Hand-over note: visit to a restaurant and shop-fitting group

They want a robot that sweeps and washes hard floors by itself, in one pass, in restaurants and small shops. Night staff are scarce, and the machines they have tried are too tall for the seating. We expect 3,000 a year. It should be a mid-priced professional machine.

What they need:
- Pass under benches with 380 mm of free height, and drive and turn round in aisles 750 mm wide.
- Weigh no more than 25 kg empty. Frame and running gear are to be rated for 12 kg of water and litter.
- Clean at least 600 m² an hour, and leave the floor damp, not wet.
- Carry at least 5 litres of clean water and take back at least 3 litres of dirty water between dock visits.
- Work 3 hours on a charge, at an average draw of 170 W.
- Climb 8% ramps, stay put on them without power, and cross door sills 8 mm high.
- Stop short of an open stair edge, also on a wet floor. Notice people and furniture. Have an emergency stop.
- Let kitchen staff empty and rinse whatever gets dirty, without tools and with the robot standing.

It must fit the dock that they already have, which meets the robot's rear. Heights are from the floor. The fill nozzle is at 115 mm and the drain probe at 90 mm, both on the centre line; the drain needs a 12 mm bore. The charging pins are at 93 mm, 54 mm to each side. The charger suits a 25.9 V battery, and the water comes at up to 3 bar.

Floors are tile, stone and vinyl, with crumbs, grease, hair and detergent.

The maker is an ordinary appliance builder. Machining, sheet metal, castings, plastics, rubber, wire, printing, extrusions, circuit boards and catalogue parts are all within reach.

---

## What the floor asks of the machine

I plan for 22 kg empty, so 34 kg with the rated load, or 334 N. On an 8% ramp that needs 334 × 0.08 = 27 N, plus about 7 N to roll.

At 0.6 m/s, 600 m²/h needs a washed width of 600 / (0.6 × 3600) = 278 mm. I choose 342 mm, which gives 739 m²/h before overlap.

Axes: x forward, y left, origin on the floor under the centre of the round stern.

## Choices that fix the layout

| Question | Chosen | Rejected, and why |
|---|---|---|
| Washing tool | One roller, 76 mm across, rinsed and wrung on every turn | Two spinning pads: they keep their dirt until somebody washes them |
| Wheel drive | Hub motors, 75 × 42 mm, inside 100 mm tyres | Inboard gear motors 70 mm long: the sweeping head leaves at most 36 mm a side |
| Tanks | U-shaped clean tank round the dirty one | Side by side: 5.8 kg lying 100 mm off centre moves 18 N from one tyre to the other |
| Raising dirty water | Suction fan | Dirty-water pump: hair and food pass through it |
| Battery | Lithium-ion, 25.9 V, 20 Ah | Iron phosphate: at some 200 Wh/l, 518 Wh needs 2.6 litres; the pack's room is 1.9 |

The stern is a half circle and the wheels stand near the middle, so the robot turns on the spot. The order from the front is side brushes, sweeper, mop: crumbs are gone before the floor gets wet. Tanks stand on a deck above the machinery. Electronics sit in a bow tower, with the lidar on top at 342 mm.

## Keeping weight on the tyres

Battery and tower lie ahead of the axle, so a rear castor alone would let the nose drop when the tanks are empty. Four rigid supports would lift a tyre on uneven tile. The front castor therefore rides on a sprung plunger, set to 62 N, with 8 mm of travel up and 4 mm down. Most of the water's weight then reaches the tyres.

Each wheel arm pivots at x 120 and rests on a rubber pad. With 85 N on a tyre, the pad takes at most 85 × 80 / 45.5 = 149 N, or 1.3 MPa on the 3.5 × 34 mm of chassis wall under it. A spring lets the tyre drop 11 mm into a dip. At a ramp's foot it presses with 155 N, for 155 × 30 / 80 = 58 N on the tyre.

## Drives against their loads

| Motion | Needs | Has |
|---|---|---|
| Wheels, 8% ramp | 34 N | 2 × 1.2 N m / 0.05 m = 48 N |
| Parking on the ramp | 27 N | Two sprung tread brakes: 2 × 120 × 0.3 = 72 N; the wet tyres' grip is less, 170 × 0.3 = 51 N with full tanks and raised rollers |
| Mop roller | 30 N × 0.5 × 0.038 m = 0.57 N m, plus wringing, which is to be tested | 0.22 × 40/12 = 0.73 N m |
| Mop lift | about 40 N | 0.5 N m / 6.5 mm = 77 N |
| Sweeper lift | about 21 N with litter | 0.5 N m / 13.8 mm = 36 N |

Both rollers have the same kind of drive: toothed belt, stainless spindle and two 608 bearings. Self-locking worm motors turn the lift cams. With a cam down, its tool floats on the floor.

## Wringing the mop and getting the water back

The pile leaves the floor at the rear. A steel scraper 4 mm deep in it wrings it out, and fresh water arrives only after that. A rubber blade leads the dirty water into a narrow box behind the roller.

From the box's floor to the lips of the valve on the standpipe is 273 mm, so lifting water takes 2.7 kPa of the fan's 6 kPa. A level strip stops the fan when the tank is full. If it fails, a float ball shuts the air intake. On the clean side, a float valve ends the dock's fill at 5.8 litres.

## Seeing edges and feeling obstacles

Two slanted sensors in the tower see the floor 395 mm ahead of the front castor. I estimate 350 mm to stop from the motors' full 1.05 m/s on a wet floor, delay included, and grease can eat the 45 mm that are left. So the controller holds travel to 0.6 m/s, which needs 350 × 0.6 / 1.05 = 200 mm at most. Four more sensors look straight down.

Lidar, depth camera and line lasers find furniture. The sprung bumper moves 5 mm and cuts light barriers. It is the last resort, because the robot cannot stop within 5 mm.

The stop button opens the relay of all drives and releases the brakes' springs on to the tyres. The computer stays on.

## Materials and processes at 3,000 a year

Moulds pay at this volume for shapes that gather many functions. Flat and bent parts stay with the laser, which needs no tool of their own.

| Pieces | Material | Process and what it asks |
|---|---|---|
| Chassis | PA6-GF30 | Injection moulded with draft; pivot bores reamed in line |
| Shells, deck, lid, mop hood | PC-ABS | Injection moulded; side cores for windows and end holes |
| Tanks, dirty-water box | PP | Injection moulded; the clean tank's rim is hot-plate welded |
| Litter tray | ABS | Injection moulded |
| Drive plugs, lift cams | PA6-GF30 | Injection moulded |
| Brush spiders; float seat | TPU; TPE | Injection moulded; tuft holes drilled |
| Wheel arms | S355, 3 mm | Laser, bend, ream, zinc plate |
| Roller side plates, scraper, hinges | Stainless 304 | Laser; bends with an inner radius of one thickness |
| Box rail | Aluminium 5052, 1.5 mm | Laser and bend |
| Spindles | Stainless 303 | Turned, flats milled |
| Roller cores | Aluminium 6063 | Tube, sawn to length |
| Spray bar, bail | Stainless 304 | Bent; jets drilled |
| Tyres | NBR | Compression moulded |

Motors, brakes, fans, pump, valves, castors, bearings, battery and sensors are bought.

## Leads and hoses

The harness runs between chassis and deck and rises into the dry tower. Slack loops serve the wheel arms, the sweeping head and the mop. Sensor leads for 5 V and 3.3 V have different plugs, so they cannot be swapped. A 25 mm bellows follows the mop's lift. The drain has a 12 mm bore from the tank to the mouth of the dock's port. An M16 port would narrow that mouth to 10 mm, so the port is M22. Its body is 18 mm wide inside: round an open poppet of 13 mm that leaves 18² − 13² = 155, against 12² = 144 for the bore. Its 30 mm nut is tightened before the fill port's, 25 mm above, and is left with a flat upward: 15 + 9.2 = 24.2 mm lets the upper nut turn, while a corner would take 17.3 + 9.2 = 26.5 mm.

## Building it and looking after it

Wheel arms and sweeping head go into the chassis from above, and one 10 mm shaft pins them all. The mop module is hung on its two guide screws. Lifts, battery, front castor and electronics follow, then the shells and the deck, the tanks, the top cover and the side brushes.

Staff open the lid and lift out the dirty tank by its bail, then the litter tray. The clean tank lifts out too. A quarter-turn latch frees the end cap, and mop roller and dirty-water box slide out to the right.

Two nested pairs of disc springs in each hinge hold the lid where it is left, with 1.6 N m of friction against 0.77 N m of weight. Single springs would give 0.8 N m, and a little wear would then drop the lid on a hand.

## Check against the brief

| Target | Verdict |
|---|---|
| 380 mm benches | Met: 342 mm |
| 750 mm aisles | Met: the brush tips turn within 2 × (215 + 119) = 668 mm |
| 25 kg empty | 22 kg is an estimate; to be weighed |
| 12 kg rated load | Wheel thrust suffices, with 48 N against 34 N; frame, deck, wheel arms and castors to be tested |
| 600 m²/h | 739 in straight runs, 665 with 10% overlap; with turns and dock visits it is to be tested |
| Damp floor | To be tested |
| 5 and 3 litres | Met for what the tanks hold: 5.8 and 3.7; how much clean water stays below the outlet's strainer is to be tested |
| 3 h at 170 W | 518 / 170 = 3.05 h when new, with no reserve for ageing; missed with an aged pack, which gives 2.4 h at 80%; the loads' ratings add up to about 250 W, so the average is to be tested; a 25 Ah pack must add that reserve, with 0.7 kg, whose load on castors, tyres and arm pads is to be worked out; its 35 cells of 21 × 21 × 70 mm take 1.1 of the pack's 1.9 litres, so the well can stay |
| 8% ramp | Motors and brakes have the force for the slope; at the foot, wet and full, 35 N of grip against 34 N is only just enough, so the front castor needs 183 × 0.08 = 15 mm of travel up, not 8, to stay off its stop, for which the room over its tower is to be worked out; the bumper's apron, now 15 mm over the floor, must then clear the (276 − 40) × 0.08 = 19 mm that the ramp rises to there; wet grip and the ramp's foot are to be tested |
| 8 mm sills | To be tested: from rest, the front castor needs 62 × 1.33 = 83 N, more than the tyres grip in the wet, so it needs a run-up, as do the tyres with 170 × 0.65 = 110 N and the rear castor with 102 × 1.33 = 136 N; the mop must be raised first, because its end cap hangs 3 mm over the floor; the controller must do both before every sill, at 0.6 m/s, and how it finds a sill is to be worked out |
| Stair edge | At 0.6 m/s, 200 mm at most in the wet against 395 mm, which leaves 195 mm for grease; to be tested |
| People, furniture, emergency stop | Fitted; detection to be tested |
| Cleaning without tools, standing | Missed for the sweeping roller and the side brushes: no tools, but the robot must lie on its side; the roller must follow the litter tray up through the deck, by a wider shaft and with ends that let go from above, for which the room is to be checked, and the brushes need snap-on hubs, whose hold and whose room over the floor are to be worked out |
| Grease, hair, detergent | Not shown: the wiper blade and the sweeper's lip are EPDM, which swells in grease, and must become NBR; the PC-ABS hood is to be tested for cracks in the buyer's detergent, and the rollers' ends with hair |
| Dock | Positions met; the drain's 12 mm bore is met up to the port's mouth; the pack has the charger's 25.9 V; the float valve is rated to shut against 3 bar, but the fill line's tubes and couplings are to be tested at it |
| Mid price | Not costed |

Weak spots, of which I accept all but the first, which stays open:
- At a ramp's foot with full tanks, the front castor reaches its stop and takes weight off the tyres. The arm springs then leave about 58 N on each, so 2 × 58 × 0.3 = 35 N of wet grip in all. Up to 34 N is needed, so that is only just enough; springs half as strong would give 17 N. The strong ones lift an empty robot slightly off its arm pads. Both the grip and this lift are to be tested.
- The mop leaves about 50 mm unwashed along a wall.
- The litter tray holds only 0.34 litres.
- Changing the battery also means laying the robot on its side.

## Cleaning the sweeping roller and the side brushes, the battery's reserve, the ramp's foot, the finding of sills and the wiping rubbers are still open

The model that follows has neither the roller's way up through the deck, nor the snap-on hubs, nor the 25 Ah pack, nor the front castor's longer travel with a higher apron, nor a way to find sills, nor the NBR blade and lip. All of them hold up its release.

design.py (build123d, millimetres) builds the pieces and their assembly, and ends with product, the parts list, where each made piece names the folder of its shop programs. Its other words: bodies: what moves as one, the first standing still; joins: how the copies of a body hold; joints: a tree, each at 0 in the pose drawn; stops: copies that meet at the end of a range; couples: gears, screws, belts and cables; followers: pushed along until they touch; rolls: how it runs on the floor; springs: their two ends; cables: drawn only; order: each copy with the way it comes from, and how far; show: about six seconds of the product at work; along: threaded on before the wire is fixed; yearly: how many are made in a year; spec: the ratings, loads, sizes and flows of such a product; drives: what moves each axis; tools: tool points with their payload. Part 1 of 6:

FILE: design.py
"""Floor-washing robot: two driven wheels, a sweeping head, a roller mop, two side brushes, two tanks and a lidar.

+x is forward and +y left. The origin lies on the floor under the centre of the round stern.
"""

import math
from functools import cache

from build123d import *


# ---- Plan and heights of the skin
WALL = 3
SLOPE = 1 / 80  # draft of the outer skins
DRAFT = 0.75  # degrees, inside
FLANK = 95  # straight flank, ahead of the stern's half circle
BOW_FLAT = 40  # half the flat between the bow's two corners
BASE_R, BAND_R, TANK_R, CAP_R, LID_R = 221, 211, 209, 211.5, 181.5
SKIRT_Z, BASE_Z, BAND_Z, TANK_Z, RIM_Z, TOP_Z = 30, 150, 178, 280, 295, 320
LEDGE_Z = BASE_Z - WALL
SEAM, LEAD_IN, GLUE = 0.3, 0.5, 0.2  # GLUE: the play of a glued seat
FAR = 400  # a cutter's length, where it runs out of the piece

# ---- Screws
PILOT_4, CLEAR_4, BOSS_4 = 3.2, 4.6, 9  # thread-forming 4.2
PILOT_3, CLEAR_3, BOSS_3 = 2.2, 3.4, 7  # thread-forming 2.9; the clearance serves M3 too

# ---- Chassis
FLOOR_Z, FLOOR_T = 32, 3.5
FLOOR_TOP = FLOOR_Z + FLOOR_T
FLOOR_R, FLOOR_FLANK, FLOOR_X, FLOOR_RIM_Z = 214.5, 92.8, 94, 44  # the rim backs the bumper at the end of its travel
FLOOR_NOSE = FLOOR_FLANK - BOW_FLAT + FLOOR_R
HULL_R, HULL_TOP, STERN_ROOM_Y = 217.8, 56, 161
KEEL_X, KEEL_Z, KEEL_RISE = -132, 13, 0.39  # the stern's sloping underside
TUNNEL_X0, TUNNEL_X1, TUNNEL_Z = -130, -17.5, 138
ROOF_Z = TUNNEL_Z + WALL
ROOF_WINDOWS = [(-127.9, -20, -52, 20), (-100, -40, 104, 162)]  # for the lift and hose, and for the mop's leads
RAIL_Y, RAIL_Z, RAIL_T, CROSS_X = 132.5, 125, 4.2, 135
DOOR_NOTCH = (-8, 86, 72)  # x0, x1 and top of the gap in the right rail, into which the roller door slides
ARCH_Y, ARCH_Z = 135, 112
BOW_WALL_X, BOW_WALL_Z = 233, 95  # it carries the bumper's springs and braces the castor's tower
DECK_SCREWS = [(x, s * y) for x, y in ((-158, 112), (98, 126.5)) for s in (-1, 1)]
SHELL_SCREWS = [(x, s * y) for x, y in ((-122, 150), (-28, 192)) for s in (-1, 1)]
BUMPER_SCREWS = [(x, s * y) for x, y in ((103, 198), (246, 62)) for s in (-1, 1)]
TRAY_SCREWS, TRAY_REST = [(x, s * y) for x, y in ((162, 53), (210, 110)) for s in (-1, 1)], (134, 150, 110, 112.8)
BEAM_SCREWS = [(-84, -59), (-28, -59), (-24, 28)]
BARRIERS, BARRIER_Z = [(239, s * 84) for s in (-1, 1)], 100
# The downward eyes lie 32 behind the rear castor's track, and 32 ahead of and 26 outside each tyre, clear of the side brushes.
CLIFFS, CLIFF_Z = [(-195, -54, -90), (-195, 54, 90), (72, -204, 0), (72, 204, 0)], 46  # x, y and the way that the ear points
CLIFF_EAR = 12  # from the sensor's eye to its screw
PUMP_X, PUMP_Y, PUMP_Z, PUMP_FEET = -162, 70, 45, 20

# ---- Battery, in a well that opens downward
BATTERY = (135, 215, 121, 57, 155)  # x0, x1, half width, z0, z1
BATTERY_X, BATTERY_R = (BATTERY[0] + BATTERY[1]) / 2, 5
BAY_PLAY, BAY_DRAFT, PAD_T, PAD_ROOM, PAD_Y = 2.2, 0.55, 4.5, 3, 104  # the play at the well's mouth; foam pads over and under the pack
BAY_Z, HATCH_Z = BATTERY[4] + PAD_ROOM, BATTERY[3] - PAD_ROOM
BAY_TOP, BAY_X1 = BAY_Z + WALL, BATTERY[1] + BAY_PLAY + WALL
HATCH_Y, HATCH_T, HATCH_PLAY, HATCH_BOSS_Z = 134.3, 3, 0.7, 66
HATCH_SCREWS = [(BATTERY_X + x, y) for x in (-26, 26) for y in (-129, 129)]
SOCKET_Y, SOCKET_SIZE, SOCKET_EAR, SOCKET_BOSS_Z, SOCKET_LEAD_Z = 70, (30, 14), 21, 167, 165.5  # the socket in the well's roof, on to which the pack slides
SOCKET_DEPTH, SOCKET_ROOM, SOCKET_BLADE_XS, SOCKET_BLADE = 8, 3, (-9, 9), (2, 8, 11)  # only its blades touch the pack, which floats on its pads

# ---- Castors, 40 mm with an M8 stem
CASTOR_XS = (-177, 237)
CASTOR_D, CASTOR_W, CASTOR_H, CASTOR_TRAIL, CASTOR_HUB_D, CASTOR_WELL = 40, 18, 54, 14, 29, 38.5
# The front castor is sprung, on a plunger in a tower of the chassis
CASTOR_BUMP, CASTOR_DROOP, CASTOR_ROOM_D = 8, 4, 36
PLUNGER_D, PLUNGER_L, PLUNGER_BUSH_D, PLUNGER_BUSH_PRESS, PLUNGER_BUSH_L, PLUNGER_SEAT_L = 16, 61, 18, 0.06, 50, 51
PLUNGER_THREADS = [(8, 6.8, 17.5, 22), (6, 5, 13, 17)]  # below and above: thread, tap drill, and the depth of each
PLUNGER_SPRING_D, PLUNGER_SPRING_WIRE, GUIDE_L = 14.2, 1.7, 40  # GUIDE_L: the shoulder of its stop screw, and of the mop's guide screws
NOSE_Z, PLUNGER_TOP = CASTOR_H + CASTOR_BUMP, CASTOR_H + PLUNGER_L
TOWER_D, TOWER_CORE_D, TOWER_Z, TOWER_RIB_T = 25.2, 17.6, PLUNGER_TOP + GUIDE_L - CASTOR_DROOP, 4.2

# ---- Drive wheels
AXLE_X, TYRE_D, TYRE_W, TYRE_BORE, TREADS = 40, 100, 36, 82, 48
AXLE_Z = TYRE_D / 2
HUB_D, HUB_W, HUB_Y, HUB_PCD = 75, 42, 178, 44  # hub motor, and the place of its outer face
RIM_D = 89
PIVOT_X, PIVOT_D, PIVOT_HALF, CLIP_Y = 120, 10, 196, 192.3
PIVOT_EYE, BUSH_D, PIVOT_CHAMFER = 11, 12, 1.5
PIVOT_BORE, HEAD_PLAY = 10.2, (1.4, 0.2)  # the bores are reamed in line; the head's play at its right and its left lug
CLIP_GROOVE, CLIP_WIDTH = 8, 1.05  # for an E-clip DIN 6799 - 8
ARM_T, ARM_Y0, ARM_Y1, ARM_Z, ARM_X0, ARM_X1 = 3, 139, 189, 68, 100, 169
ARM_DROOP, AXLE_FLATS, AXLE_L = 8, 8, 19
ARM_STOP_X, ARM_PAD = 165.5, (7, 34, 3)  # each arm rides on a rubber pad, and drops from it into a dip
ARM_SPRING_X, ARM_SPRING_D, ARM_SPRING_WIRE = 150, 23, 2.4  # 155 N at a length of 34, which it has at a ramp's foot
ARM_SPRING_Y = (ARM_Y0 + ARM_Y1) / 2
LUG_T, LUG_X0, LUG_Z = 4, 108, 63.8
DROOP_Z = 76.55
BRAKE_GAP, BRAKE_Z, BRAKE_EAR, BRAKE_EAR_TOP, BRAKE_SCREWS = 1, 124, 16, 132, (-9, 9)  # a shoe over each tyre, on an ear of the arm

# ---- Rear shell and panel
SHELL_X, TONGUE_X, SHELL_SEAT_Z = 38, 54, 151.5
NOTCH_X0, NOTCH_X1, NOTCH_Z, NOTCH_RETURN_Y = -130, -13.5, 137, 195
HEM_Z0, HEM_Z1 = 37, 52  # lower edge at the notch and at the stern
WINDOW_X, WINDOW_Z, WINDOW_W, WINDOW_H = 13, 88, 38, 50
PANEL_X, PANEL_Y, PANEL_Z0, PANEL_Z1, PANEL_T, POCKET_WALL = -138, 162, 65.5, 143.5, 4.4, 2.4
LIGHT_Z, LIGHT_W, LIGHT_H = 132, 80, 12
PORTS = [(115, 19, 10), (90, 29, 22)]  # height, recess and hole: fill above, drain below
PORT_X = -214
POCKET_Y, POCKET_Z, POCKET_W, POCKET_H, POCKET_X = 54, 93, 34, 36, -201
CONTACT_D, CONTACT_T, CONTACT_M, CONTACT_L, CONTACT_RELIEF = 20, 2, 5, 15, 3.8
TAG_X = POCKET_X + POCKET_WALL + 2.7  # the tag is pinched between two nuts, so that no plastic carries its contact pressure
DRAIN_BORE, DRAIN_L, ELBOW_X, ELBOW_LEAN, ELBOW_L = 12, 20, -188, 30, 27

# ---- Bumper
BUMPER_X, BUMPER_TRAVEL, SLEEVE_D, SLEEVE_H, SLEEVE_PLAY = 45.5, 5, 7, 3.3, 0.25
BUMPER_FLOAT, BUMPER_GAP, BUMPER_WASHER = 3, 2, 20  # the float of its rear ends to each side, the gap over it, and the washers that it slides between
BUMPER_SPRING_Y, BUMPER_SPRING_Z, BUMPER_SPRING_X0, BUMPER_SPRING_X1 = 24, 85, 234.4, 272.25
BUMPER_SPRING_D, BUMPER_SPRING_WIRE = 6.8, 0.8
GUARD_T, GUARD_Z0, GUARD_Z1, GUARD_X0, GUARD_X1 = 2, 57, 43, 142, 161
APRON_Y, APRON_Z = 24, 15  # it feels for what is too high for the front castor, and clears the foot of a 10% ramp
BLISTER_R = CASTOR_TRAIL + CASTOR_D / 2 + 1.5  # inside a blister, in which the front castor swings round with the bumper pressed in
BLISTER_Z, BLISTER_TAPER = 45, (8, 20)  # its shoulder, and the run and rise of the cone that leads it back into the wall

# ---- Deck with its band and bow tower
DECK_Z = 166
DECK_TOP = DECK_Z + WALL
SEAT_Z = DECK_TOP + 2
BULKHEAD_X, BULKHEAD_Y, BAND_SWEEP = 109.5, 96, 35
EAVE_X0, EAVE_X1, EAVE_Z = 124, 143, 309  # the S-shaped seam under the top cover
VENT_H = 2
VENTS = {171.5: [(-192, -163), (-158, -61), (-48, 47)], 164: [(-200, -176), (-169, 58)], 156.5: [(-181, -145), (-136, -85), (-74, 77)]}
GRIP_X, GRIP_Y, GRIP_Z, GRIP_TOP, GRIP_R = -198, 36, 158, 175.4, 4
LASER_ANGLE, LASER_W, LASER_H, LASER_Z = 61, 12, 98, 227
CAMERA_Z, PANE_W, PANE_H = 268, 76, 20
BOW_VENT_ZS = (283, 288, 293)  # they let the tower's warm air out
COOLER_Z, COOLER_SIZE, COOLER_T, COOLER_PITCH, COOLER_BORE = 205, 60, 15, 50, 57  # a 60 mm fan draws air in through slots in the bow
INTAKE_D, INTAKE_SLOT, INTAKE_PITCH, INTAKE_SEAL_D = 54, 3.5, 6, 64
EXHAUST_X, EXHAUST_Z, EXHAUST_D, SPIGOT_D, SPIGOT_L = 138, 253, 16, 20, 18  # the suction fan blows out through the tower's left flank
SILENCER, SILENCER_Y, SILENCER_WALL, SILENCER_FLANGE = (38, 40), 166, 2.4, 2.5  # its width and height, and its floor
EXHAUST_GRILLE_Y, EXHAUST_GRILLE_T, MUFFLER_T, FAN_OUTLET_Y, EXHAUST_HOSE_D, EXHAUST_HOSE_L = 196, 3, 12, 65, 26, 115
RANGER_ANGLE, RANGER_Z, RANGER_TILT = 15, 270, 54  # two cliff sensors look ahead from the bow's corners, at the floor 395 before the castor
COVER_RESTS, TAB_T = [(x, s * y) for x, y in ((170, 173), (240, 104)) for s in (-1, 1)], 5
# Four angles under the top cover take its screws: two through the splash walls, under the lid, and two from the bow
ANGLE_YS, ANGLE_Z, ANGLE_T, ANGLE_W, ANGLE_FOOT, ANGLE_HOLE, COVER_SCREW_Z = (150, 26), 310, 2, 22, 14, (9.5, 6), 300
SPLASH_WALLS, SPLASH_Z = [(-175, -116), (BULKHEAD_Y - 1, 110), (131, 175)], 305  # they leave slots for the hinges only
HAND_HOLES, KERB = [(-90, -30, -70, 70), (-178, -136, -98, 8)], 1.5  # under the tanks, for hose and tubes
SCUPPER = (0, 192)  # spilt water leaves through the wheel arches
HOSE_X, HOSE_BORE = -113, 25  # suction hose
OUTLET, INLET, DRAIN = (-100, -132), (-164, 40), (-112, -63)  # the tanks' valves
VALVE_D, SEAT_D, DRAIN_D, DRAIN_SEAT_D, DRAIN_DROP = 16, 18, 24, 26, 13
LEVEL_H, LEVEL_T, LEVEL_Z, LEVEL_YS, LEVEL_STAND, LEVEL_LEAD_Z = 90, 4, 229, (-150, -42), 5, 286  # the strips of the clean tank and of the recovery tank
FILM_T, FILM_PAD_T, FILM_PAD_ROOM, FILM_LEAD = 1.5, 2, 1.4, 11  # the clean tank's is a thin one, which a foam pad presses on the tank

# ---- Tanks
TANK_WALL, TANK_X, TANK_STEP, TANK_LIFT = 3, 108, 2.4, 140
BAY_REAR, BAY_HALF, BAY_MOUTH_X, BAY_MOUTH_Y = -141, 93, 92, 124
WELL_R, WELL_Z, RIM_CHAMFER = 184.5, 283, 8
FILLER, FILLER_D, FILLER_Z = (50, 145), 44, 290
DAM_H, LID_RESTS = 2.5, (155, 205)
HANDLE_SPAN, HANDLE_W, HANDLE_H, HANDLE_BAR, HANDLE_WALL, CLEAN_HANDLE = 86, 20, 30, 8, 2.5, (-45, 125)  # beside the clean tank's centre of mass
DIRTY_X0, DIRTY_X1, DIRTY_Y, DIRTY_Z, DIRTY_FLANGE = -139, 102, 91.5, 294, 5.5
DIRTY_FEET, FOOT_D, FOOT_H = [(x, s * y) for x, y in ((-78, 58), (88, 75)) for s in (-1, 1)], 10, 10  # they hang in the deck's openings
PIPE_Z, BILL_Z, FIN_Z, SNORKEL_X, SNORKEL_Y, SNORKEL_Z, FILTER_T = 268, 290, 280, 70, 26, 288, 10  # a duckbill valve stands on the standpipe
FLOAT_X, FLOAT_D, FLOAT_PLAY, FLOAT_SEAT_D = 49, 32, 1.6, 22  # the ball shuts the fan's intake when the tank is full
DUCT_X0, DUCT_X1, DUCT_Z, DUCT_WALL, DUCT_PLUG, DUCT_LID_T = 31, 97.5, 299.5, 2.5, 4, 2
BAFFLE_XS, BAFFLE_Y, BAFFLE_Z, RIB_T = (-72, 14), 45, 292, 4.2  # two baffles, one from each side wall, end this far past the middle
SEAL_RIB, SEAL_Z, SEAL_WALL, SEAL_GAP, LIP_PRESS = (-2.4, -0.4), DIRTY_Z + 2, 1.2, 0.5, 0.8  # the rib of the tank's cover from the tank's outside, and its lower edge
TANK_COVER_Z, TANK_COVER_T, SPLASH_HOOD_D, SPLASH_HOOD_Z = SEAL_Z + 4, 2.5, 36.4, 284  # the cover's underside, and its hood over the standpipe
CATCH_XS, CATCH_W, CATCH_T, CATCH_Z, TOOTH_W, TOOTH_H = (-85, 45), 18, 1.6, 285.5, 10, 0.7  # four loops on the cover snap over teeth on the flange
BAIL_X, BAIL_Z, BAIL_D, BAIL_Y, BAIL_L, BAIL_R, BAIL_KNEE, BAIL_PIN = -22, 288.6, 4, 106, 130, 34, 6, 8  # a wire bail over the centre of mass, folded aft
BAIL_LUG_W, BAIL_LUG_Z, BAIL_LUG_T = 16, 283.8, 2.7  # its lugs
RISER_H, SHUT_OFF_D, SHUT_OFF_H = 51, 28, 54  # a float valve on the clean tank's riser ends the dock's fill
RISER_M, RISER_PITCH, RISER_THREAD_L = 10, 1, 8  # the riser's tip, on to which that valve is screwed

# ---- Lid and top cover
LID_X, COVER_X, LID_Z, LID_CHAMFER, LID_DROP, LID_RIB_Z = 107.5, 109, 286, 10, 6, 308
SCOOP_X0, SCOOP_X1, SCOOP_Y, SCOOP_Z = -62, -10, 98, 306.5
RAMP_X0, RAMP_X1, NOSE_CHAMFER = 117, 141, 7
LIDAR_X, LIDAR_D, LIDAR_TOP, LIDAR_PCD, LIDAR_SEAT = 172, 54, 342, 68, 310
PLINTH_R, PLINTH_Z, PLINTH_BLEND, PLINTH_SEAM = 46, 327, 12, (1.2, 0.6)  # the seam is a groove round its foot: width and depth
BUTTON_X, STOP_Y, BUTTON_YS, BUTTON_HOLE = 169, 74, (-74, 104), 16.2
HINGE_X, HINGE_Z, HINGE_T, HINGE_YS, LID_SWING = 129, 311, 3, (-112, 114), 100
NECK_R0, NECK_R1, NECK_LEG, HINGE_EYE = 24, 36, 5.5, 5.8
HINGE_FOOT_Z, HINGE_FOOT_Y, HINGE_FOOT_W, HINGE_GAP = 310, 14, 20, 1
DISC_T, DISC_H, HINGE_SHOULDER = 0.4, 0.5, 6.8  # two nested pairs of disc springs, each spring 0.7 high when free, press each arm between nylon washers with 380 N
HINGE_STOP, STOP_HEAD = (-16, -4.5), 7  # the place of the stop screw from the hinge's axis, and its head
NECK_SCREW_XS, BRACKET_SCREW_XS = (40, 93), (143, 214)

# ---- Rollers and their drives
CORE_D, CORE_WALL, CORE_GAP, PLUG_L, PLUG_FLANGE = 40, 2, 3, 16, 1.5  # CORE_GAP: from a core's end to its side plate
STUB_DEPTH, STUB_HOLE, STUB_PLAY = 13, 7.95, 1
PLATE_T = 3
HOUSING_D, HOUSING_L, HOUSING_FLANGE_D, HOUSING_FLANGE_T, HOUSING_PCD, HOUSING_HOLE = 28, 16, 42, 3, 35, 17
HOUSING_NOSE, PLUG_MOUTH = 1.8, 1.2  # these two chamfers lead a roller on to its housing
BEARING_BORE, BEARING_D, BEARING_W, SEAL_W = 8, 22, 7, 5  # bearing 608
HOUSING_BORE, SPINDLE_SEAT_D, SPINDLE_END_D = BEARING_D - 0.01, BEARING_BORE + 0.005, BEARING_BORE - 0.02  # M7, k5 and a slip fit
COLLAR_D, DOG_D, DOG_FLATS, DOG_L, COLLAR_L = 12, 10, 7, 14, 7
PULLEY_GAP, PULLEY_TOP, SPINDLE_FLAT = 7, 23, 3.5
BIG_TEETH, SMALL_TEETH, BELT_PITCH, BELT_W, BELT_CENTRES = 40, 12, 3, 6, 70.7  # HTD 3M belt, 222 long
MOTOR_D, MOTOR_L, MOTOR_PCD, MOTOR_BOSS, MOTOR_SLOT = 36, 70, 25, 12, 2  # the motor slides in slots to tension the belt
GUARD_R0, GUARD_R1, GUARD_H, GUARD_EAR_T, GUARD_EAR = 25.5, 20, 26.5, 3, (18, 29)  # belt cover; its ears along and across

# ---- Mop module
MOP_X, MOP_D, MOP_Y0, MOP_PLATE_Y, MOP_LEAN, MOP_LIFT, MOP_DROOP = -66, 76, -175.5, 170, 20, 10.1, 3
MOP_Z = MOP_D / 2
HOOD_X0, HOOD_X1, HOOD_Y, HOOD_Z = -127, -19, -190, 84
CROWN_Y, CROWN_X, CROWN_Z, CROWN_HEM = -130, -25, 126, 92  # the hood's tall end; its top is 3 low, to leave room for the lift
CORNER_X, CORNER_Y = -108, -178  # where the module's rear corner follows the stern
CAP_Y, CAP_X0, CAP_X1, CAP_STEP_X, CAP_Z, CAP_STEP_Z, CAP_TOE = -196, -109, -23, -52, 119, 92, 3
CAP_WALL, DISH_D, DISH_DEPTH = 2.5, 50, 12
LATCH_X, LATCH_Z, LATCH_D, LATCH_STEM, LATCH_PIN, LATCH_PIN_HOLE = -84, 92, 32, 10, 3, 2.9
LATCH_TURN, LUG_R, LUG_D = 90, 13.2, 3
LATCH_SINK, LATCH_HEAD, LATCH_PIN_Z = -2.4, 3.5, -8.1  # the knob's underside, from the cap's face; its head and pin, from there
LATCH_PAD_D, LATCH_PAD_T, LATCH_PAD_ROOM = 19, 3, 2  # a foam washer, squeezed by a third, draws the pin against the hood
LATCH_PUSH, DETENT_H, DETENT_W, DETENT_X = 0.5, 0.6, 1.6, 2.1  # the pin lies between two ribs until the knob is pushed in
LABEL, LABEL_DEPTH = (-39, 110, 12, 20), 0.5  # x, z, width and height of the shallow field on the hood's end
INDEX_R, INDEX_D, CROWN_BLEND, CAP_BLEND = 20, 3, 2.5, 1.2  # two dots on the cap and one on the knob show locked and open
TOE_BAND, TOE_ARC, TOE_DEPTH = 5, (215, 325), 0.8  # the stepped band round the end cap's toe
CAP_PEGS = [(-99, 112), (-36, 86.5)]
SUMP_X1, SUMP_Z, SUMP_WALL, WEIR_Z = -107.3, 15, 2.2, 50
SUMP_RAIL_T, SUMP_RAIL_YS, SUMP_RAIL_LIP, SUMP_TABS, SUMP_TAB_X, SUMP_TAB_Z = 1.5, (-126, 166), 42, (-100, 88), -120, 93  # the box slides in it
STRAW_X, STRAW, STRAW_WALL, STRAW_MOUTH, SUMP_PORT = -118.1, (13.4, 22), 1.8, 8, (9, 16)  # the pick-up tube in the box and the hood's port over it
WEIR_Y0, WEIR_Y1 = -174, 164
BLADE_ANGLE, BLADE_DEPTH = 141, 1  # the rubber blade only catches the water that the scraper wrings out
SCRAPER_X, SCRAPER_Z, SCRAPER_T, SCRAPER_W, SCRAPER_SCREWS = -85, 66, 1.5, 17, [(-96, y) for y in (-115, -36, 34, 92)]  # 4 deep in the pile
ROLLER_GUIDES, ROLLER_GUIDE_GAP = (-60, 50, 140), 1.5  # ribs that keep the roller in line as it is pushed in
GUIDE_Y, GUIDE_Z, SLEEVE_Z = 90, 104, 114.5
GUIDE_SLOT = (8.5, 9.5)  # long across the robot, so that the roller lies flat on an uneven floor
GLIDE_Y, GLIDE_Z, GLIDE_W, GLIDE_T = 115, 46, 20, 2  # two pads take the roller's forward pull low down
MOP_SPRING_D, MOP_SPRING_WIRE = 20, 1.2  # round the right guide post, against the weight of the drive on the left
SPRAY_X, SPRAY_Y0, SPRAY_Y1, SPRAY_D, SPRAY_CLIP_YS = -50, -162, 152, 6, (-96, 84)
SPRAY_HOLES, JET_D = range(-150, 140, 36), 0.7
SPRAY_Z, SPRAY_BEND, SPRAY_TOP, CLIP_REACH = HOOD_Z + 4.2, 12, 114, 11
HOOD_PLATE_SCREWS = [(-118, 88), (-30, 88)]

# ---- Sweeping head
SWEEP_X, SWEEP_D, HEAD_Y, HEAD_X0, HEAD_X1, HEAD_Z, HEAD_HEM = 34, 64, 103, -3, 117, 103, 12
CHUTE_Z, CHUTE_ANGLE, HEAD_EYE = 79.2, 36, 9  # the roof passes under the motor at this height, and leads the litter up over the tray's lip
HEAD_LIFT, HEAD_DROOP, LIP_X, LIP_Y = 12.7, 4.9, 18, HEAD_Y - 0.5
# The door turns into a bayonet on two studs, the way the roller turns, and a ball plunger holds it there.
DOOR_R, DOOR_LOBE_R, DOOR_FOOT, DOOR_TAB, DOOR_TAB_XS, DOOR_TURN = 36, 46, 15, 10, (-27, 14), 13
STUD_R, STUD_TURNS, STUD_D, STUD_THREAD_L, DETENT_TURN, DETENT_HOLE = 40, (0, 100), 4, 2.4, 50, 2.4
SWEEP_Z = SWEEP_D / 2
HEAD_SCREWS = [(4, 68), (60, 100.5), (112, 105)]
LITTER_X0, LITTER_X1, LITTER_Y, LITTER_Z, LITTER_LIP, LITTER_WALL, LITTER_EAR = 67, 107, 90, 12, 85, 2, 2.5
LITTER_EYE, LITTER_EYE_D, LITTER_EYE_SCREW = (77, 79), 8, 13  # a range sensor looks along the lip: it tells a full tray, and a missing one
LITTER_TOP, LITTER_LIFT = HEAD_Z + LITTER_WALL, 150
LITTER_KEY = (98, -55, 32)  # x, y0 and y1 of the hollow in its front, which passes the fan's cuff and lets it in one way only
PULL_X, PULL_W, PULL_Z, PULL_HOLE = 76, 66, 156, (52, 22)  # the handle on its lid
CHEEK_X, CHEEK_Z = 40, 66  # two cheeks turn the litter from the roller's ends into the tray
MAGNETS, MAGNET_D, MAGNET_T = [(92, -74), (92, 74)], 10, 3

# ---- Lifts
LIFTS, BEAM_Y, BEAM_T, BEAM_Z = [(-59, 120), (35, 124)], -22, 3, 147  # x and z of the mop's and of the sweeper's cam shaft
BARREL_NOTCH = (-52, -23, 109)  # y0, y1 and floor of the gap in the tunnel's front wall, for the sweeper's lift motor
LIFT_HOLES = [(x, z) for x in (-25, 8) for z in (-9, 9)]
CAM_D, CAM_THROW, CAM_T, CAM_Y = 24, 6.5, 8, -18
HEAD_CAM_D, HEAD_CAM_THROW = 38, 13.8
CAM_TOUCH, HEAD_CAM_TOUCH = 57, 61  # the turn from a cam's lowest place at which its roller leaves a level floor
YOKE_X, YOKE_T, YOKE_W, YOKE_SPAN, YOKE_SCREW, YOKE_FOOT = -60.5, 2, 12, 52, 35.5, 96
YOKE_Y = CAM_Y + CAM_T / 2
YOKE_Z = LIFTS[0][1] - CAM_THROW * math.cos(math.radians(CAM_TOUCH)) + CAM_D / 2
YOKE_SCREWS = [(YOKE_X + s * YOKE_SCREW, YOKE_Y) for s in (-1, 1)]
HOOK_X0, HOOK_X1, HOOK_T, HOOK_FOOT, HOOK_SCREWS = 12, 64, 3, 104, [(42, -0.5), (50, 9)]
HOOK_Z = LIFTS[1][1] - HEAD_CAM_THROW * math.cos(math.radians(HEAD_CAM_TOUCH)) + HEAD_CAM_D / 2

# ---- Side brushes
BRUSH_X, BRUSH_Y, BRUSH_PHASE, BRUSH_PCD = 188, 156, -90, 22
BRUSH_HUB_R, BRUSH_TOP, BRUSH_T, BRUSH_DROOP = 18, 29, 7.5, 0.14
HEX_FLATS, HEX_L, HEX_FLANGE_D = 13, 9, 21  # the hard hub in the soft spider
PRONG_R, PRONG_SPREAD, PRONG_LEAD, PRONG_W, KNUCKLE_L = 66, 18, 10, 9, 9
TUFT_SWEEP, TUFT_L, TUFT_D, TUFT_ROOT_D, TUFT_HOLE, TUFT_DEPTH, TUFT_ROOM = 58, 72, 6.5, 4, 3.8, 8, 0.5  # TUFT_ROOM: behind the ferrule
TUFT_SET = 4  # free, the tips would lie this far under the floor; the tufts are drawn bent, as they lie on it

# ---- Electronics tray
TRAY_Z, TRAY_T, TRAY_X0, TRAY_X1, TRAY_Y = 171, 2, 118.5, 236, 160
FAN_Z, FAN_D, FAN_PCD, FAN_PORT, FAN_PAD = 232, 96, 76, 36, 2
FAN_PAD_FREE, FAN_OPENING, CUFF_L = 2.5, 52, 18
GRILLE, GRILLE_SLOT, GRILLE_PITCH = (21, 33, 36, 33, 21), 5, 7.2  # the slots before the fan's inlet, which no finger passes
BOARD_X, BOARD_Y, BOARD_L, BOARD_W, BOARD_T, BOARD_RISE, BOARD_EDGE, BOARD_CORNER = 164, 107, 80, 98, 1.6, 10, 4.5, 3
COMPUTER_Z, COMPUTER_HOLES = 215, [(y, z) for y in (-40, 40) for z in (-24, 24)]
CAMERA_HOLES = (-22.5, 22.5)


# ================================================================ Sketches and solids that many pieces use
def base_r(z):
    return BASE_R - (z - SKIRT_Z) * SLOPE


def band_r(z):
    return BAND_R - (z - BASE_Z) * SLOPE


def tank_r(z):
    return TANK_R + (z - BAND_Z) * SLOPE


def cap_r(z):
    return CAP_R - (z - TANK_Z) * SLOPE


def hull_r(z):
    return HULL_R - (z - KEEL_Z) * SLOPE


def keel_z(x):
    return KEEL_Z + (KEEL_X - x) * KEEL_RISE


def bulkhead_x(z):
    return BULKHEAD_X + (z - DECK_TOP) * SLOPE


def polar(r, degrees, x=0, y=0):
    return x + r * math.cos(math.radians(degrees)), y + r * math.sin(math.radians(degrees))


def outline(*corners):
    """A face through corners (u, v) or (u, v, radius)."""
    clockwise = sum(a[0] * b[1] - a[1] * b[0] for a, b in zip(corners, corners[1:] + corners[:1])) < 0
    with BuildSketch() as sketch:
        Polygon(*[c[:2] for c in (corners[::-1] if clockwise else corners)], align=None)
        for u, v, *radius in corners:
            if radius and radius[0]:
                fillet(sketch.vertices().sort_by_distance((u, v, 0))[0], radius[0])
    return sketch.face()


def rounded(u0, u1, v0, v1, r=0):
    return outline((u0, v0, r), (u1, v0, r), (u1, v1, r), (u0, v1, r))


def centred(u, v, width, height, r=0):
    return rounded(u - width / 2, u + width / 2, v - height / 2, v + height / 2, r)


def disc(u, v, d):
    return Face(Wire.make_circle(d / 2, Plane((u, v, 0))))


def oblong(u, v, width, height):
    """A slot with round ends."""
    with BuildSketch() as sketch:
        with Locations((u, v)):
            SlotOverall(max(width, height), min(width, height), rotation=90 * (height > width))
    return sketch.face()


def lobes(r0, r1, length):
    """Two circles, at the origin and at u = length, with their tangents."""
    turn = math.degrees(math.acos((r0 - r1) / length))
    with BuildSketch() as sketch:
        with BuildLine():
            Line(polar(r0, -turn), polar(r1, -turn, length))
            ThreePointArc(polar(r1, -turn, length), (length + r1, 0), polar(r1, turn, length))
            Line(polar(r1, turn, length), polar(r0, turn))
            ThreePointArc(polar(r0, turn), (-r0, 0), polar(r0, -turn))
        make_face()
    return sketch.face()


def along_z(face, z0, z1, draft=0):
    """The face, drawn in x and y, extruded from z0 to z1; it narrows on the way by the draft."""
    solid = Solid.extrude_taper(face, (0, 0, abs(z1 - z0)), draft) if draft else Solid.extrude(face, (0, 0, abs(z1 - z0)))
    return Pos(0, 0, z0) * (solid if z1 > z0 else solid.mirror(Plane.XY))


def along_y(face, y0=-FAR, y1=FAR, draft=0):
    """The same for a face drawn in x and z."""
    return Plane.XZ * along_z(face, -y0, -y1, draft)


def along_x(face, x0, x1, draft=0):
    """The same for a face drawn in y and z."""
    return Plane.YZ * along_z(face, x0, x1, draft)


def slab(x0, x1, y0, y1, z0, z1, r=0, draft=0):
    return along_z(rounded(x0, x1, y0, y1, r), z0, z1, draft)


def rod(start, end, d, draft=0):
    """A round pin from start to end; d holds at the start."""
    way = Vector(end) - Vector(start)
    seat = Plane(start, z_dir=way)
    if draft:
        return Solid.make_cone(d / 2, d / 2 - way.length * math.tan(math.radians(draft)), way.length, seat)
    return Solid.make_cylinder(d / 2, way.length, seat)


def peg(x, y, z0, z1, d, draft=0):
    return rod((x, y, z0), (x, y, z1), d, draft)


def turned(*corners):
    """A solid of revolution about z, through corners (radius, z) or (radius, z, fillet)."""
    return Solid.revolve(Plane.XZ * outline(*corners), 360, Axis.Z)


def drum(*edge, flank=FLANK):
    """The robot's plan as a solid: half-round stern, straight flanks, two bow corners. edge: (radius, z) upward."""
    low, high = edge[0][1], edge[-1][1]
    half = outline((0, low), *edge, (0, high))
    corner = outline((0, low), *[(r - BOW_FLAT, *rest) for r, *rest in edge], (0, high))
    quarter = Pos(flank, BOW_FLAT) * Solid.revolve(Plane.XZ * corner, 90, Axis.Z)
    with BuildPart() as body:
        add(Solid.revolve(Plane.YZ * half, 180, Axis.Z))
        add(along_x(outline(*edge, *[(-r, *rest) for r, *rest in edge[::-1]]), 0, flank))
        add([quarter, quarter.mirror(Plane.XZ), Pos(flank, 0) * along_y(corner, -BOW_FLAT, BOW_FLAT)])
    return body.solid()


def skin(radius, z0, z1, inset=0):
    """The drum between two heights on one of the drafted skins, set in by inset."""
    return drum((radius(z0) - inset, z0), (radius(z1) - inset, z1))


def both(*solids):
    """The solids and their mirror images on the other flank."""
    return [*solids, *(s.mirror(Plane.XZ) for s in solids)]


def fold(start, end, u, v, t):
    """A right-angle bend of sheet t, inner radius t, about the line start to end, from direction u to direction v."""
    u, v = Vector(u), Vector(v)
    with BuildSketch() as sketch:
        Circle(2 * t)
        Circle(t, mode=Mode.SUBTRACT)
        Rectangle(3 * t, 3 * t, align=Align.MIN, mode=Mode.INTERSECT)
    return Solid.extrude(Plane(start, x_dir=u, z_dir=u.cross(v)) * sketch.face(), Vector(end) - Vector(start))


def flatted(d, across, flats=1):
    """A circle with one flat toward +u, or with two; across is the size over the flat."""
    with BuildSketch() as sketch:
        Circle(d / 2)
        with Locations((0 if flats == 2 else (across - d) / 2 - 1, 0)):
            Rectangle(across if flats == 2 else across + 2, 2 * d, mode=Mode.INTERSECT)
    return sketch.face()


def hexagon(across):
    return outline(*[polar(across / math.sqrt(3), 60 * k) for k in range(6)])


def widened(d, length):
    """What a pin of d has grown to over length, by the draft."""
    return d + 2 * length * math.tan(math.radians(DRAFT))


# ================================================================ Chassis
def chassis_posts():
    """x, y, top, outside and inside diameter of each hollow post at its cap."""
    stepped = [(*p, LEDGE_Z - 1) for p in BUMPER_SCREWS] + [(*p, BARRIER_Z) for p in BARRIERS]
    return [(x, y, top - 9, 13, 8) for x, y, top in stepped] + [(x, y, BASE_Z, 14.5, 9.5) for x, y in DECK_SCREWS]


def bay_plan(grow, half=BATTERY[2] + BAY_PLAY):
    """The mouth of the battery's well, or with another half width that of the hatch's recess."""
    return rounded(BATTERY[0] - BAY_PLAY - grow, BATTERY[1] + BAY_PLAY + grow, -half - grow, half + grow, BATTERY_R + grow)


@cache
def chassis_underside():
    """All the room under the chassis: keel, mop tunnel, wheel arches, castor wells, the battery's well and the posts' hollows."""
    with BuildPart() as room:
        add(along_y(outline((-FAR, -40), (-FAR, keel_z(-FAR)), (KEEL_X, KEEL_Z), (TUNNEL_X0, TUNNEL_Z, 2), (TUNNEL_X1, TUNNEL_Z, 2),
                            (TUNNEL_X1 + 1.5, FLOOR_Z), (FAR, FLOOR_Z), (FAR, -40))))
        add(slab(-FAR, KEEL_X - 2.5, -CASTOR_WELL, CASTOR_WELL, KEEL_Z - 3, CASTOR_H, 4, 1))
        add(slab(CASTOR_XS[1] - CASTOR_WELL, FAR, -CASTOR_WELL, CASTOR_WELL, FLOOR_Z - 3, HATCH_Z, 4, 1))
        add(slab(BAY_X1 - 0.5, FAR, -CASTOR_WELL, CASTOR_WELL, FLOOR_Z - 3, NOSE_Z, 0, 1))
        add([peg(CASTOR_XS[1], 0, FLOOR_Z, NOSE_Z, CASTOR_ROOM_D, DRAFT), peg(CASTOR_XS[1], 0, NOSE_Z, TOWER_Z - FLOOR_T, TOWER_CORE_D, BAY_DRAFT)])
        add(both(slab(TUNNEL_X1 - 8, TUNNEL_X1 + 12, ARCH_Y, FAR, FLOOR_Z - 3, ARCH_Z, 0, DRAFT)))
        add(both(slab(BOW_WALL_X + 0.7, BOW_WALL_X + 18, BUMPER_SPRING_Y - 3, BUMPER_SPRING_Y + 3, NOSE_Z - 1, BUMPER_SPRING_Z, 0, 0.6)))  # under the bumper springs' pegs
        add([peg(x, y, 0, top - FLOOR_T, widened(bore, top - FLOOR_T), DRAFT) for x, y, top, _, bore in chassis_posts()])
        add([along_z(bay_plan(0), FLOOR_Z, BAY_Z, BAY_DRAFT), along_z(bay_plan(0, HATCH_Y), FLOOR_Z, HATCH_Z, BAY_DRAFT)])
        add(slab(*DOOR_NOTCH[:2], -RAIL_Y - 5, -RAIL_Y + 5, FLOOR_Z - 3, DOOR_NOTCH[2], 0, 1))
    return room.part


def pivot_bores(d):
    return [rod((PIVOT_X, s * FAR, AXLE_Z), (PIVOT_X, s * (HEAD_Y + 1), AXLE_Z), d) for s in (-1, 1)]


def socket_screws():
    return [(BATTERY_X + s * SOCKET_EAR, SOCKET_Y) for s in (-1, 1)]

def chassis_blank():
    """The chassis without its pivot bores, and with the castor's tower as it is cored."""
    hull = skin(hull_r, 5, ROOF_Z + 5)
    bow = drum((FLOOR_R, FLOOR_Z), (FLOOR_R - 0.6, NOSE_Z + 10), flank=FLOOR_FLANK)
    well_side, castor_top, nose_top = CASTOR_WELL + WALL, CASTOR_H + FLOOR_T, NOSE_Z + FLOOR_T
    with BuildPart() as stern:
        add(hull & slab(-FAR, KEEL_X + 1, -FAR, FAR, 0, HULL_TOP))
        above_floor = along_y(outline((-FAR, keel_z(-FAR) + FLOOR_T), (0, keel_z(0) + FLOOR_T), (0, FAR), (-FAR, FAR)))
        add(drum((HULL_R - 3.8, 5), (HULL_R - 3.1, HULL_TOP + 1)) & above_floor & slab(-FAR, 0, -STERN_ROOM_Y, STERN_ROOM_Y, 0, 100, 0, -1), mode=Mode.SUBTRACT)
        add(hull & slab(-FAR, KEEL_X, -well_side, well_side, KEEL_Z - 3, castor_top, 0, 1))
        add(hull & along_y(outline((KEEL_X - 3.4, KEEL_Z - 3), (TUNNEL_X0 - WALL, ROOF_Z, 5), (TUNNEL_X1 + WALL, ROOF_Z, 5), (TUNNEL_X1 + 4.7, KEEL_Z - 3))))
    with BuildPart() as chassis:
        # front floor with its rim, the head's opening and the castor's roof
        add(bow & slab(FLOOR_X, FAR, -FAR, FAR, FLOOR_Z, FLOOR_RIM_Z, 0, 1))
        add(drum((FLOOR_R - 3.2, FLOOR_TOP), (FLOOR_R - 3, FLOOR_RIM_Z + 1), flank=FLOOR_FLANK), mode=Mode.SUBTRACT)
        add(slab(0, PIVOT_X - 1, -HEAD_Y - PLATE_T - 0.6 - HEAD_PLAY[0], HEAD_Y + PLATE_T + 0.6 + HEAD_PLAY[1], FLOOR_TOP + 1, FLOOR_Z - 1, 0, 1), mode=Mode.SUBTRACT)
        add(both(slab(CLIFFS[-1][0] + CLIFF_EAR - 5, FLOOR_X + 4, CLIFFS[-1][1] - 6, CLIFFS[-1][1] + 6, FLOOR_Z, FLOOR_TOP, 2, 1)))  # fingers for the flanks' cliff sensors
        add(bow & slab(BAY_X1 - 2, FAR, -well_side, well_side, FLOOR_Z, nose_top, 0, 1))
        add(slab(FLOOR_NOSE - 3, FLOOR_NOSE, -8, 8, NOSE_Z, nose_top - 0.5, 0, 1))  # pad for the gate
        add(stern.part)
        # rails between head and wheels, which end on the battery's well; the well with its hatch's recess, and the tray's rests on its roof
        add(both(slab(TUNNEL_X1 + 1, CROSS_X + RAIL_T / 2, RAIL_Y - RAIL_T / 2, RAIL_Y + RAIL_T / 2, FLOOR_Z, RAIL_Z, 0, 0.6),
                 slab(CROSS_X - RAIL_T / 2, CROSS_X + RAIL_T / 2, BATTERY[2] - 2, RAIL_Y, FLOOR_Z, RAIL_Z, 0, 0.6)))
        add([along_z(bay_plan(WALL), FLOOR_Z, BAY_TOP, BAY_DRAFT), along_z(bay_plan(WALL, HATCH_Y), FLOOR_Z, HATCH_Z + FLOOR_T, BAY_DRAFT)])
        add(both(slab(*TRAY_REST, BAY_TOP - 1, TRAY_Z, 0, 1)))
        # the castor's tower, braced by a fin from the well to the nose and by the wall across it
        add(peg(CASTOR_XS[1], 0, NOSE_Z + 1, TOWER_Z, TOWER_D, BAY_DRAFT))
        fin = outline((BAY_X1 - 3, NOSE_Z), (FLOOR_NOSE - 2, NOSE_Z), (FLOOR_NOSE - 2, nose_top + 4), (CASTOR_XS[1] + 8, TOWER_Z - 20), (CASTOR_XS[1], TOWER_Z), (BAY_X1 - 3, TOWER_Z))
        add(along_y(fin) & slab(0, FAR, -TOWER_RIB_T / 2, TOWER_RIB_T / 2, NOSE_Z, TOWER_Z + 1, 0, BAY_DRAFT))
        add(slab(BOW_WALL_X - 1.6, BOW_WALL_X + 1.6, 1 - well_side, well_side - 1, NOSE_Z + 1, BOW_WALL_Z, 0, 0.6))
        # lugs of the pivot shaft; a wall joins each outer pair, and its top is the wheel arm's stop
        lugs = (ARM_Y0 + ARM_T + 1.1, ARM_Y1 - ARM_T - 1.1 - LUG_T)
        add(both(*[slab(LUG_X0, ARM_STOP_X, y, y + LUG_T, FLOOR_Z, LUG_Z, 0, 0.6) for y in lugs]))
        add(both(slab(ARM_STOP_X - RAIL_T / 2, ARM_STOP_X + RAIL_T / 2, lugs[0] + 1, lugs[1] + LUG_T - 1, FLOOR_Z, ARM_Z - ARM_PAD[2], 0, 0.6)))
        for s, play in zip((-1, 1), HEAD_PLAY):
            y = HEAD_Y + PLATE_T + 1 + play
            add(slab(LUG_X0, CROSS_X, *sorted((s * y, s * (y + LUG_T))), FLOOR_Z, LUG_Z, 0, 0.6))
        # guides inside the wheel springs, gussets from the rear castor up to the tunnel
        add(both(*[Pos(ARM_SPRING_X, ARM_SPRING_Y) * Rot(0, 0, turn) * slab(-8.4, 8.4, -1.2, 1.2, FLOOR_Z, AXLE_Z + 5, 0, 0.6) for turn in (0, 90)]))
        gusset = along_y(outline((CASTOR_XS[0] - 10, CASTOR_H), (TUNNEL_X0, CASTOR_H), (TUNNEL_X0, ARCH_Z), (TUNNEL_X0 - 4, ARCH_Z), (CASTOR_XS[0] - 10, castor_top)))
        add(both(gusset & slab(-FAR, 0, CASTOR_WELL - 2, CASTOR_WELL + 1.5, CASTOR_H, ARCH_Z + 1, 0, 0.6)))
        # posts and bosses
        add([peg(x, y, 0, top, widened(d, top), DRAFT) for x, y, top, d, _ in chassis_posts()])
        bosses = [(x, y, top, top + 9) for x, y, top, d, _ in chassis_posts() if d == 13]
        bosses += [(x, y, ROOF_Z, LEDGE_Z) for x, y in SHELL_SCREWS + BEAM_SCREWS]
        bosses += [(ARM_SPRING_X, s * ARM_SPRING_Y, FLOOR_TOP, DROOP_Z) for s in (-1, 1)]
        bosses += [(PUMP_X, s * PUMP_Y + k * PUMP_FEET, keel_z(PUMP_X) + FLOOR_T, PUMP_Z) for s in (-1, 1) for k in (-1, 1)]
        add([peg(x, y, low - 2.5, top, widened(BOSS_4, top - low), DRAFT) for x, y, low, top in bosses])
        add([peg(*p, BAY_TOP - 1, TRAY_Z, BOSS_4 + 0.3, DRAFT) for p in TRAY_SCREWS] + [peg(*p, BAY_TOP - 1, SOCKET_BOSS_Z, BOSS_3, DRAFT) for p in socket_screws()])
        add([peg(*p, HATCH_Z + 1, HATCH_BOSS_Z, BOSS_4 + 1.5, DRAFT) for p in HATCH_SCREWS])
        eyes = [polar(CLIFF_EAR, turn, x, y) for x, y, turn in CLIFFS]
        add([peg(*p, CLIFF_Z - 16, CLIFF_Z, BOSS_3 + 0.5, DRAFT) for p in eyes])
        add([peg(*p, BASE_Z, BASE_Z + 3, 14.5, DRAFT) for p in DECK_SCREWS[2:]])  # two collars locate the deck
        add([peg(*p, BASE_Z + 3, BASE_Z, 11.4, 10) for p in DECK_SCREWS[2:]], mode=Mode.SUBTRACT)
        add(chassis_underside(), mode=Mode.SUBTRACT)
        add(both(peg(MOP_X, GUIDE_Y, TUNNEL_Z + 1, SLEEVE_Z, 16, DRAFT)))
        add([peg(*p, TUNNEL_Z + 1, TUNNEL_Z - 5, BOSS_4, DRAFT) for p in BEAM_SCREWS])
        add(both(rod((BOW_WALL_X, BUMPER_SPRING_Y, BUMPER_SPRING_Z), (BOW_WALL_X + 16, BUMPER_SPRING_Y, BUMPER_SPRING_Z), 4.4)))
        # openings and holes
        add([slab(*window, TUNNEL_Z, ROOF_Z + 1, 6) for window in ROOF_WINDOWS], mode=Mode.SUBTRACT)
        add(slab(TUNNEL_X1 - 12, TUNNEL_X1 + 8, *BARREL_NOTCH[:2], ROOF_Z + 1, BARREL_NOTCH[2], 0, 1), mode=Mode.SUBTRACT)
        add([along_z(centred(BATTERY_X, SOCKET_Y, *(size + 0.6 for size in SOCKET_SIZE), 2), BAY_Z, BAY_TOP), *[peg(*p, BAY_Z, SOCKET_BOSS_Z, PILOT_3) for p in socket_screws()]], mode=Mode.SUBTRACT)
        add([peg(*p, BAY_Z + 1, TRAY_Z, PILOT_4) for p in TRAY_SCREWS] + [peg(*p, HATCH_Z, HATCH_BOSS_Z - 2, 5) for p in HATCH_SCREWS], mode=Mode.SUBTRACT)  # the latter for M4 inserts
        add(both(along_z(oblong(MOP_X, GUIDE_Y, *GUIDE_SLOT), SLEEVE_Z, ROOF_Z)), mode=Mode.SUBTRACT)
        add([peg(x, y, low - 8, top, PILOT_4) for x, y, low, top in bosses], mode=Mode.SUBTRACT)
        add([peg(*p, CLIFF_Z - 22, CLIFF_Z, PILOT_3) for p in eyes], mode=Mode.SUBTRACT)
        add([peg(x, y, 0, CLIFF_Z, 8) for x, y, _ in CLIFFS[:2]], mode=Mode.SUBTRACT)
        add([peg(x, y, LEDGE_Z - 2, BASE_Z, CLEAR_4) for x, y in DECK_SCREWS], mode=Mode.SUBTRACT)
        add([peg(CASTOR_XS[0], 0, CASTOR_H, castor_top, 8.4), peg(CASTOR_XS[1], 0, TOWER_Z - FLOOR_T, TOWER_Z, 8.6)], mode=Mode.SUBTRACT)
        add(both(peg(BRUSH_X, BRUSH_Y, FLOOR_Z, FLOOR_TOP, 16.2),
                 *[peg(*polar(BRUSH_PCD / 2, 45 + 90 * k, BRUSH_X, BRUSH_Y), FLOOR_Z, FLOOR_TOP, CLEAR_3) for k in range(4)]), mode=Mode.SUBTRACT)
    return chassis.part


def make_chassis():
    r = PLUNGER_BUSH_D / 2
    with BuildPart() as chassis:
        add(chassis_blank())
        add([*pivot_bores(PIVOT_BORE), Pos(CASTOR_XS[1], 0, NOSE_Z) * turned((0, 0), (r, 0), (r, PLUNGER_SEAT_L), (0, PLUNGER_SEAT_L + 0.6 * r))], mode=Mode.SUBTRACT)
    return chassis.part


def make_battery_hatch():
    with BuildPart() as hatch:
        with BuildSketch():
            add(bay_plan(-HATCH_PLAY, HATCH_Y))
            with Locations(*HATCH_SCREWS):
                Circle(4.5 / 2, mode=Mode.SUBTRACT)
        extrude(amount=HATCH_T)
    return hatch.part


def make_castor_plunger():
    """h9 bar: the castor's stem goes into its foot, and the stop screw into its top."""
    def hole(d, drill, deep, drilled):
        return [(0, drilled + 0.18 * drill), (drill / 2, drilled), (drill / 2, deep), (d / 2, deep), (d / 2, 0), (PLUNGER_D / 2 - LEAD_IN, 0), (PLUNGER_D / 2, LEAD_IN)]

    foot, top = (hole(*sizes) for sizes in PLUNGER_THREADS)
    with BuildPart() as plunger:
        add(turned(*foot, *[(r, PLUNGER_L - z) for r, z in top[::-1]]))
    return plunger.part


# ================================================================ Rear shell, rear panel and bumper
def behind(x, z0=SKIRT_Z):
    """All that lies behind a drafted cross plane, which passes x at the height z0."""
    return along_y(outline((-FAR, -20), (x + (z0 + 20) * SLOPE, -20), (x - (FAR - z0) * SLOPE, FAR), (-FAR, FAR)))


@cache
def under_shell():
    """What lies under the rear shell's lower edge, with the notch in which the mop module shows."""
    stern_hem = HEM_Z0 + (HEM_Z1 - HEM_Z0) * (FAR + NOTCH_X0) / (BASE_R + NOTCH_X0)
    return along_y(outline((-FAR, -20), (-FAR, stern_hem), (NOTCH_X0 - 1, HEM_Z0), (NOTCH_X0, NOTCH_Z, 14), (NOTCH_X1, NOTCH_Z, 12),
                           (NOTCH_X1 + 1.1, SKIRT_Z), (FAR, SKIRT_Z), (FAR, -20)))


@cache
def shell_room():
    with BuildPart() as room:
        add(skin(base_r, 10, LEDGE_Z, WALL) & behind(SHELL_X - WALL))
        add(skin(base_r, 10, LEDGE_Z, 2 * WALL + BUMPER_FLOAT))
        add(under_shell())
    return room.part


def panel_outline(gap=0):
    return rounded(-PANEL_Y + gap, PANEL_Y - gap, PANEL_Z0 + gap, PANEL_Z1 - gap, 14 - gap)


def panel_window(gap=0):
    """It narrows toward the stern, so that the panel seats from inside."""
    return along_x(panel_outline(gap), PANEL_X, -BASE_R - 3, 0.6)


def flank_windows():
    return [along_y(centred(WINDOW_X, WINDOW_Z, WINDOW_W, WINDOW_H, 6), s * FAR, s * (BASE_R - 5)) for s in (-1, 1)]


def rounded_base():
    return drum((base_r(APRON_Z), APRON_Z), (base_r(BASE_Z), BASE_Z, 2))


def make_rear_shell():
    corner = along_y(outline((SHELL_X - 1.5, BASE_Z - 5), (SHELL_X + 6, BASE_Z - 5), (SHELL_X + 6, BASE_Z + 3), (SHELL_X - 9.5, BASE_Z + 3)))
    with BuildPart() as shell:
        add(rounded_base() & behind(SHELL_X))
        add(corner - skin(base_r, 100, BASE_Z + 5, 2.5), mode=Mode.SUBTRACT)
        add(skin(base_r, 20, LEDGE_Z - 0.5, WALL + BUMPER_FLOAT + SEAM) & behind(TONGUE_X))  # tongue behind the bumper's edge
        add(shell_room(), mode=Mode.SUBTRACT)
        add(drum((BAND_R - 8, LEDGE_Z - 1), (BAND_R - 8, BASE_Z + 1)), mode=Mode.SUBTRACT)
        add(both(slab(NOTCH_X1 + 0.05, NOTCH_X1 + 4.1, NOTCH_RETURN_Y - 1, BASE_R - 2.4, LEDGE_Z + 0.01, SKIRT_Z, 0, 0.55)))  # the notch's front wall
        for x, y in SHELL_SCREWS:
            lug = Pos(x, y) * Rot(0, 0, math.degrees(math.atan2(y, x))) * along_z(lobes(8, 9, 12), LEDGE_Z, BASE_Z)
            add([lug, peg(x, y, BASE_Z, SHELL_SEAT_Z, BOSS_4 + 1)])
            add(peg(x, y, LEDGE_Z, SHELL_SEAT_Z, CLEAR_4), mode=Mode.SUBTRACT)
        add([panel_window(), *flank_windows()], mode=Mode.SUBTRACT)
    return shell.part


def panel_recesses(grow=0):
    """The two contact pockets and the two port cups; grow gives their outsides."""
    pockets = [along_x(centred(s * POCKET_Y, POCKET_Z, POCKET_W + 2 + 2 * grow, POCKET_H + 2 + 2 * grow, 7 + grow), -BASE_R - 2, POCKET_X + grow, 4) for s in (-1, 1)]
    return pockets + [rod((-BASE_R - 2, 0, z), (PORT_X + grow, 0, z), d + 0.6 + 2 * grow, 5) for z, d, _ in PORTS]


def light_window(gap=0):
    return along_x(centred(0, LIGHT_Z, LIGHT_W - 2 * gap, LIGHT_H - 2 * gap, 4 - gap), -BAND_R + 3, -BASE_R - 2, 1)


@cache
def panel_face():
    """The solid whose rear is the outside of the rear panel."""
    with BuildPart() as face:
        add(skin(base_r, PANEL_Z0 - 6, LEDGE_Z - 0.4) & panel_window(SEAM))
        add(skin(base_r, PANEL_Z0 - 6, LEDGE_Z - 0.4, WALL) & slab(-FAR, PANEL_X, -PANEL_Y + 24, PANEL_Y - 24, 0, FAR))
        add(panel_recesses(), mode=Mode.SUBTRACT)
    return face.part


def panel_room():
    with BuildPart() as room:
        add(skin(base_r, 20, BAND_Z + 10, PANEL_T))
        add(panel_recesses(POCKET_WALL), mode=Mode.SUBTRACT)
    return room.part
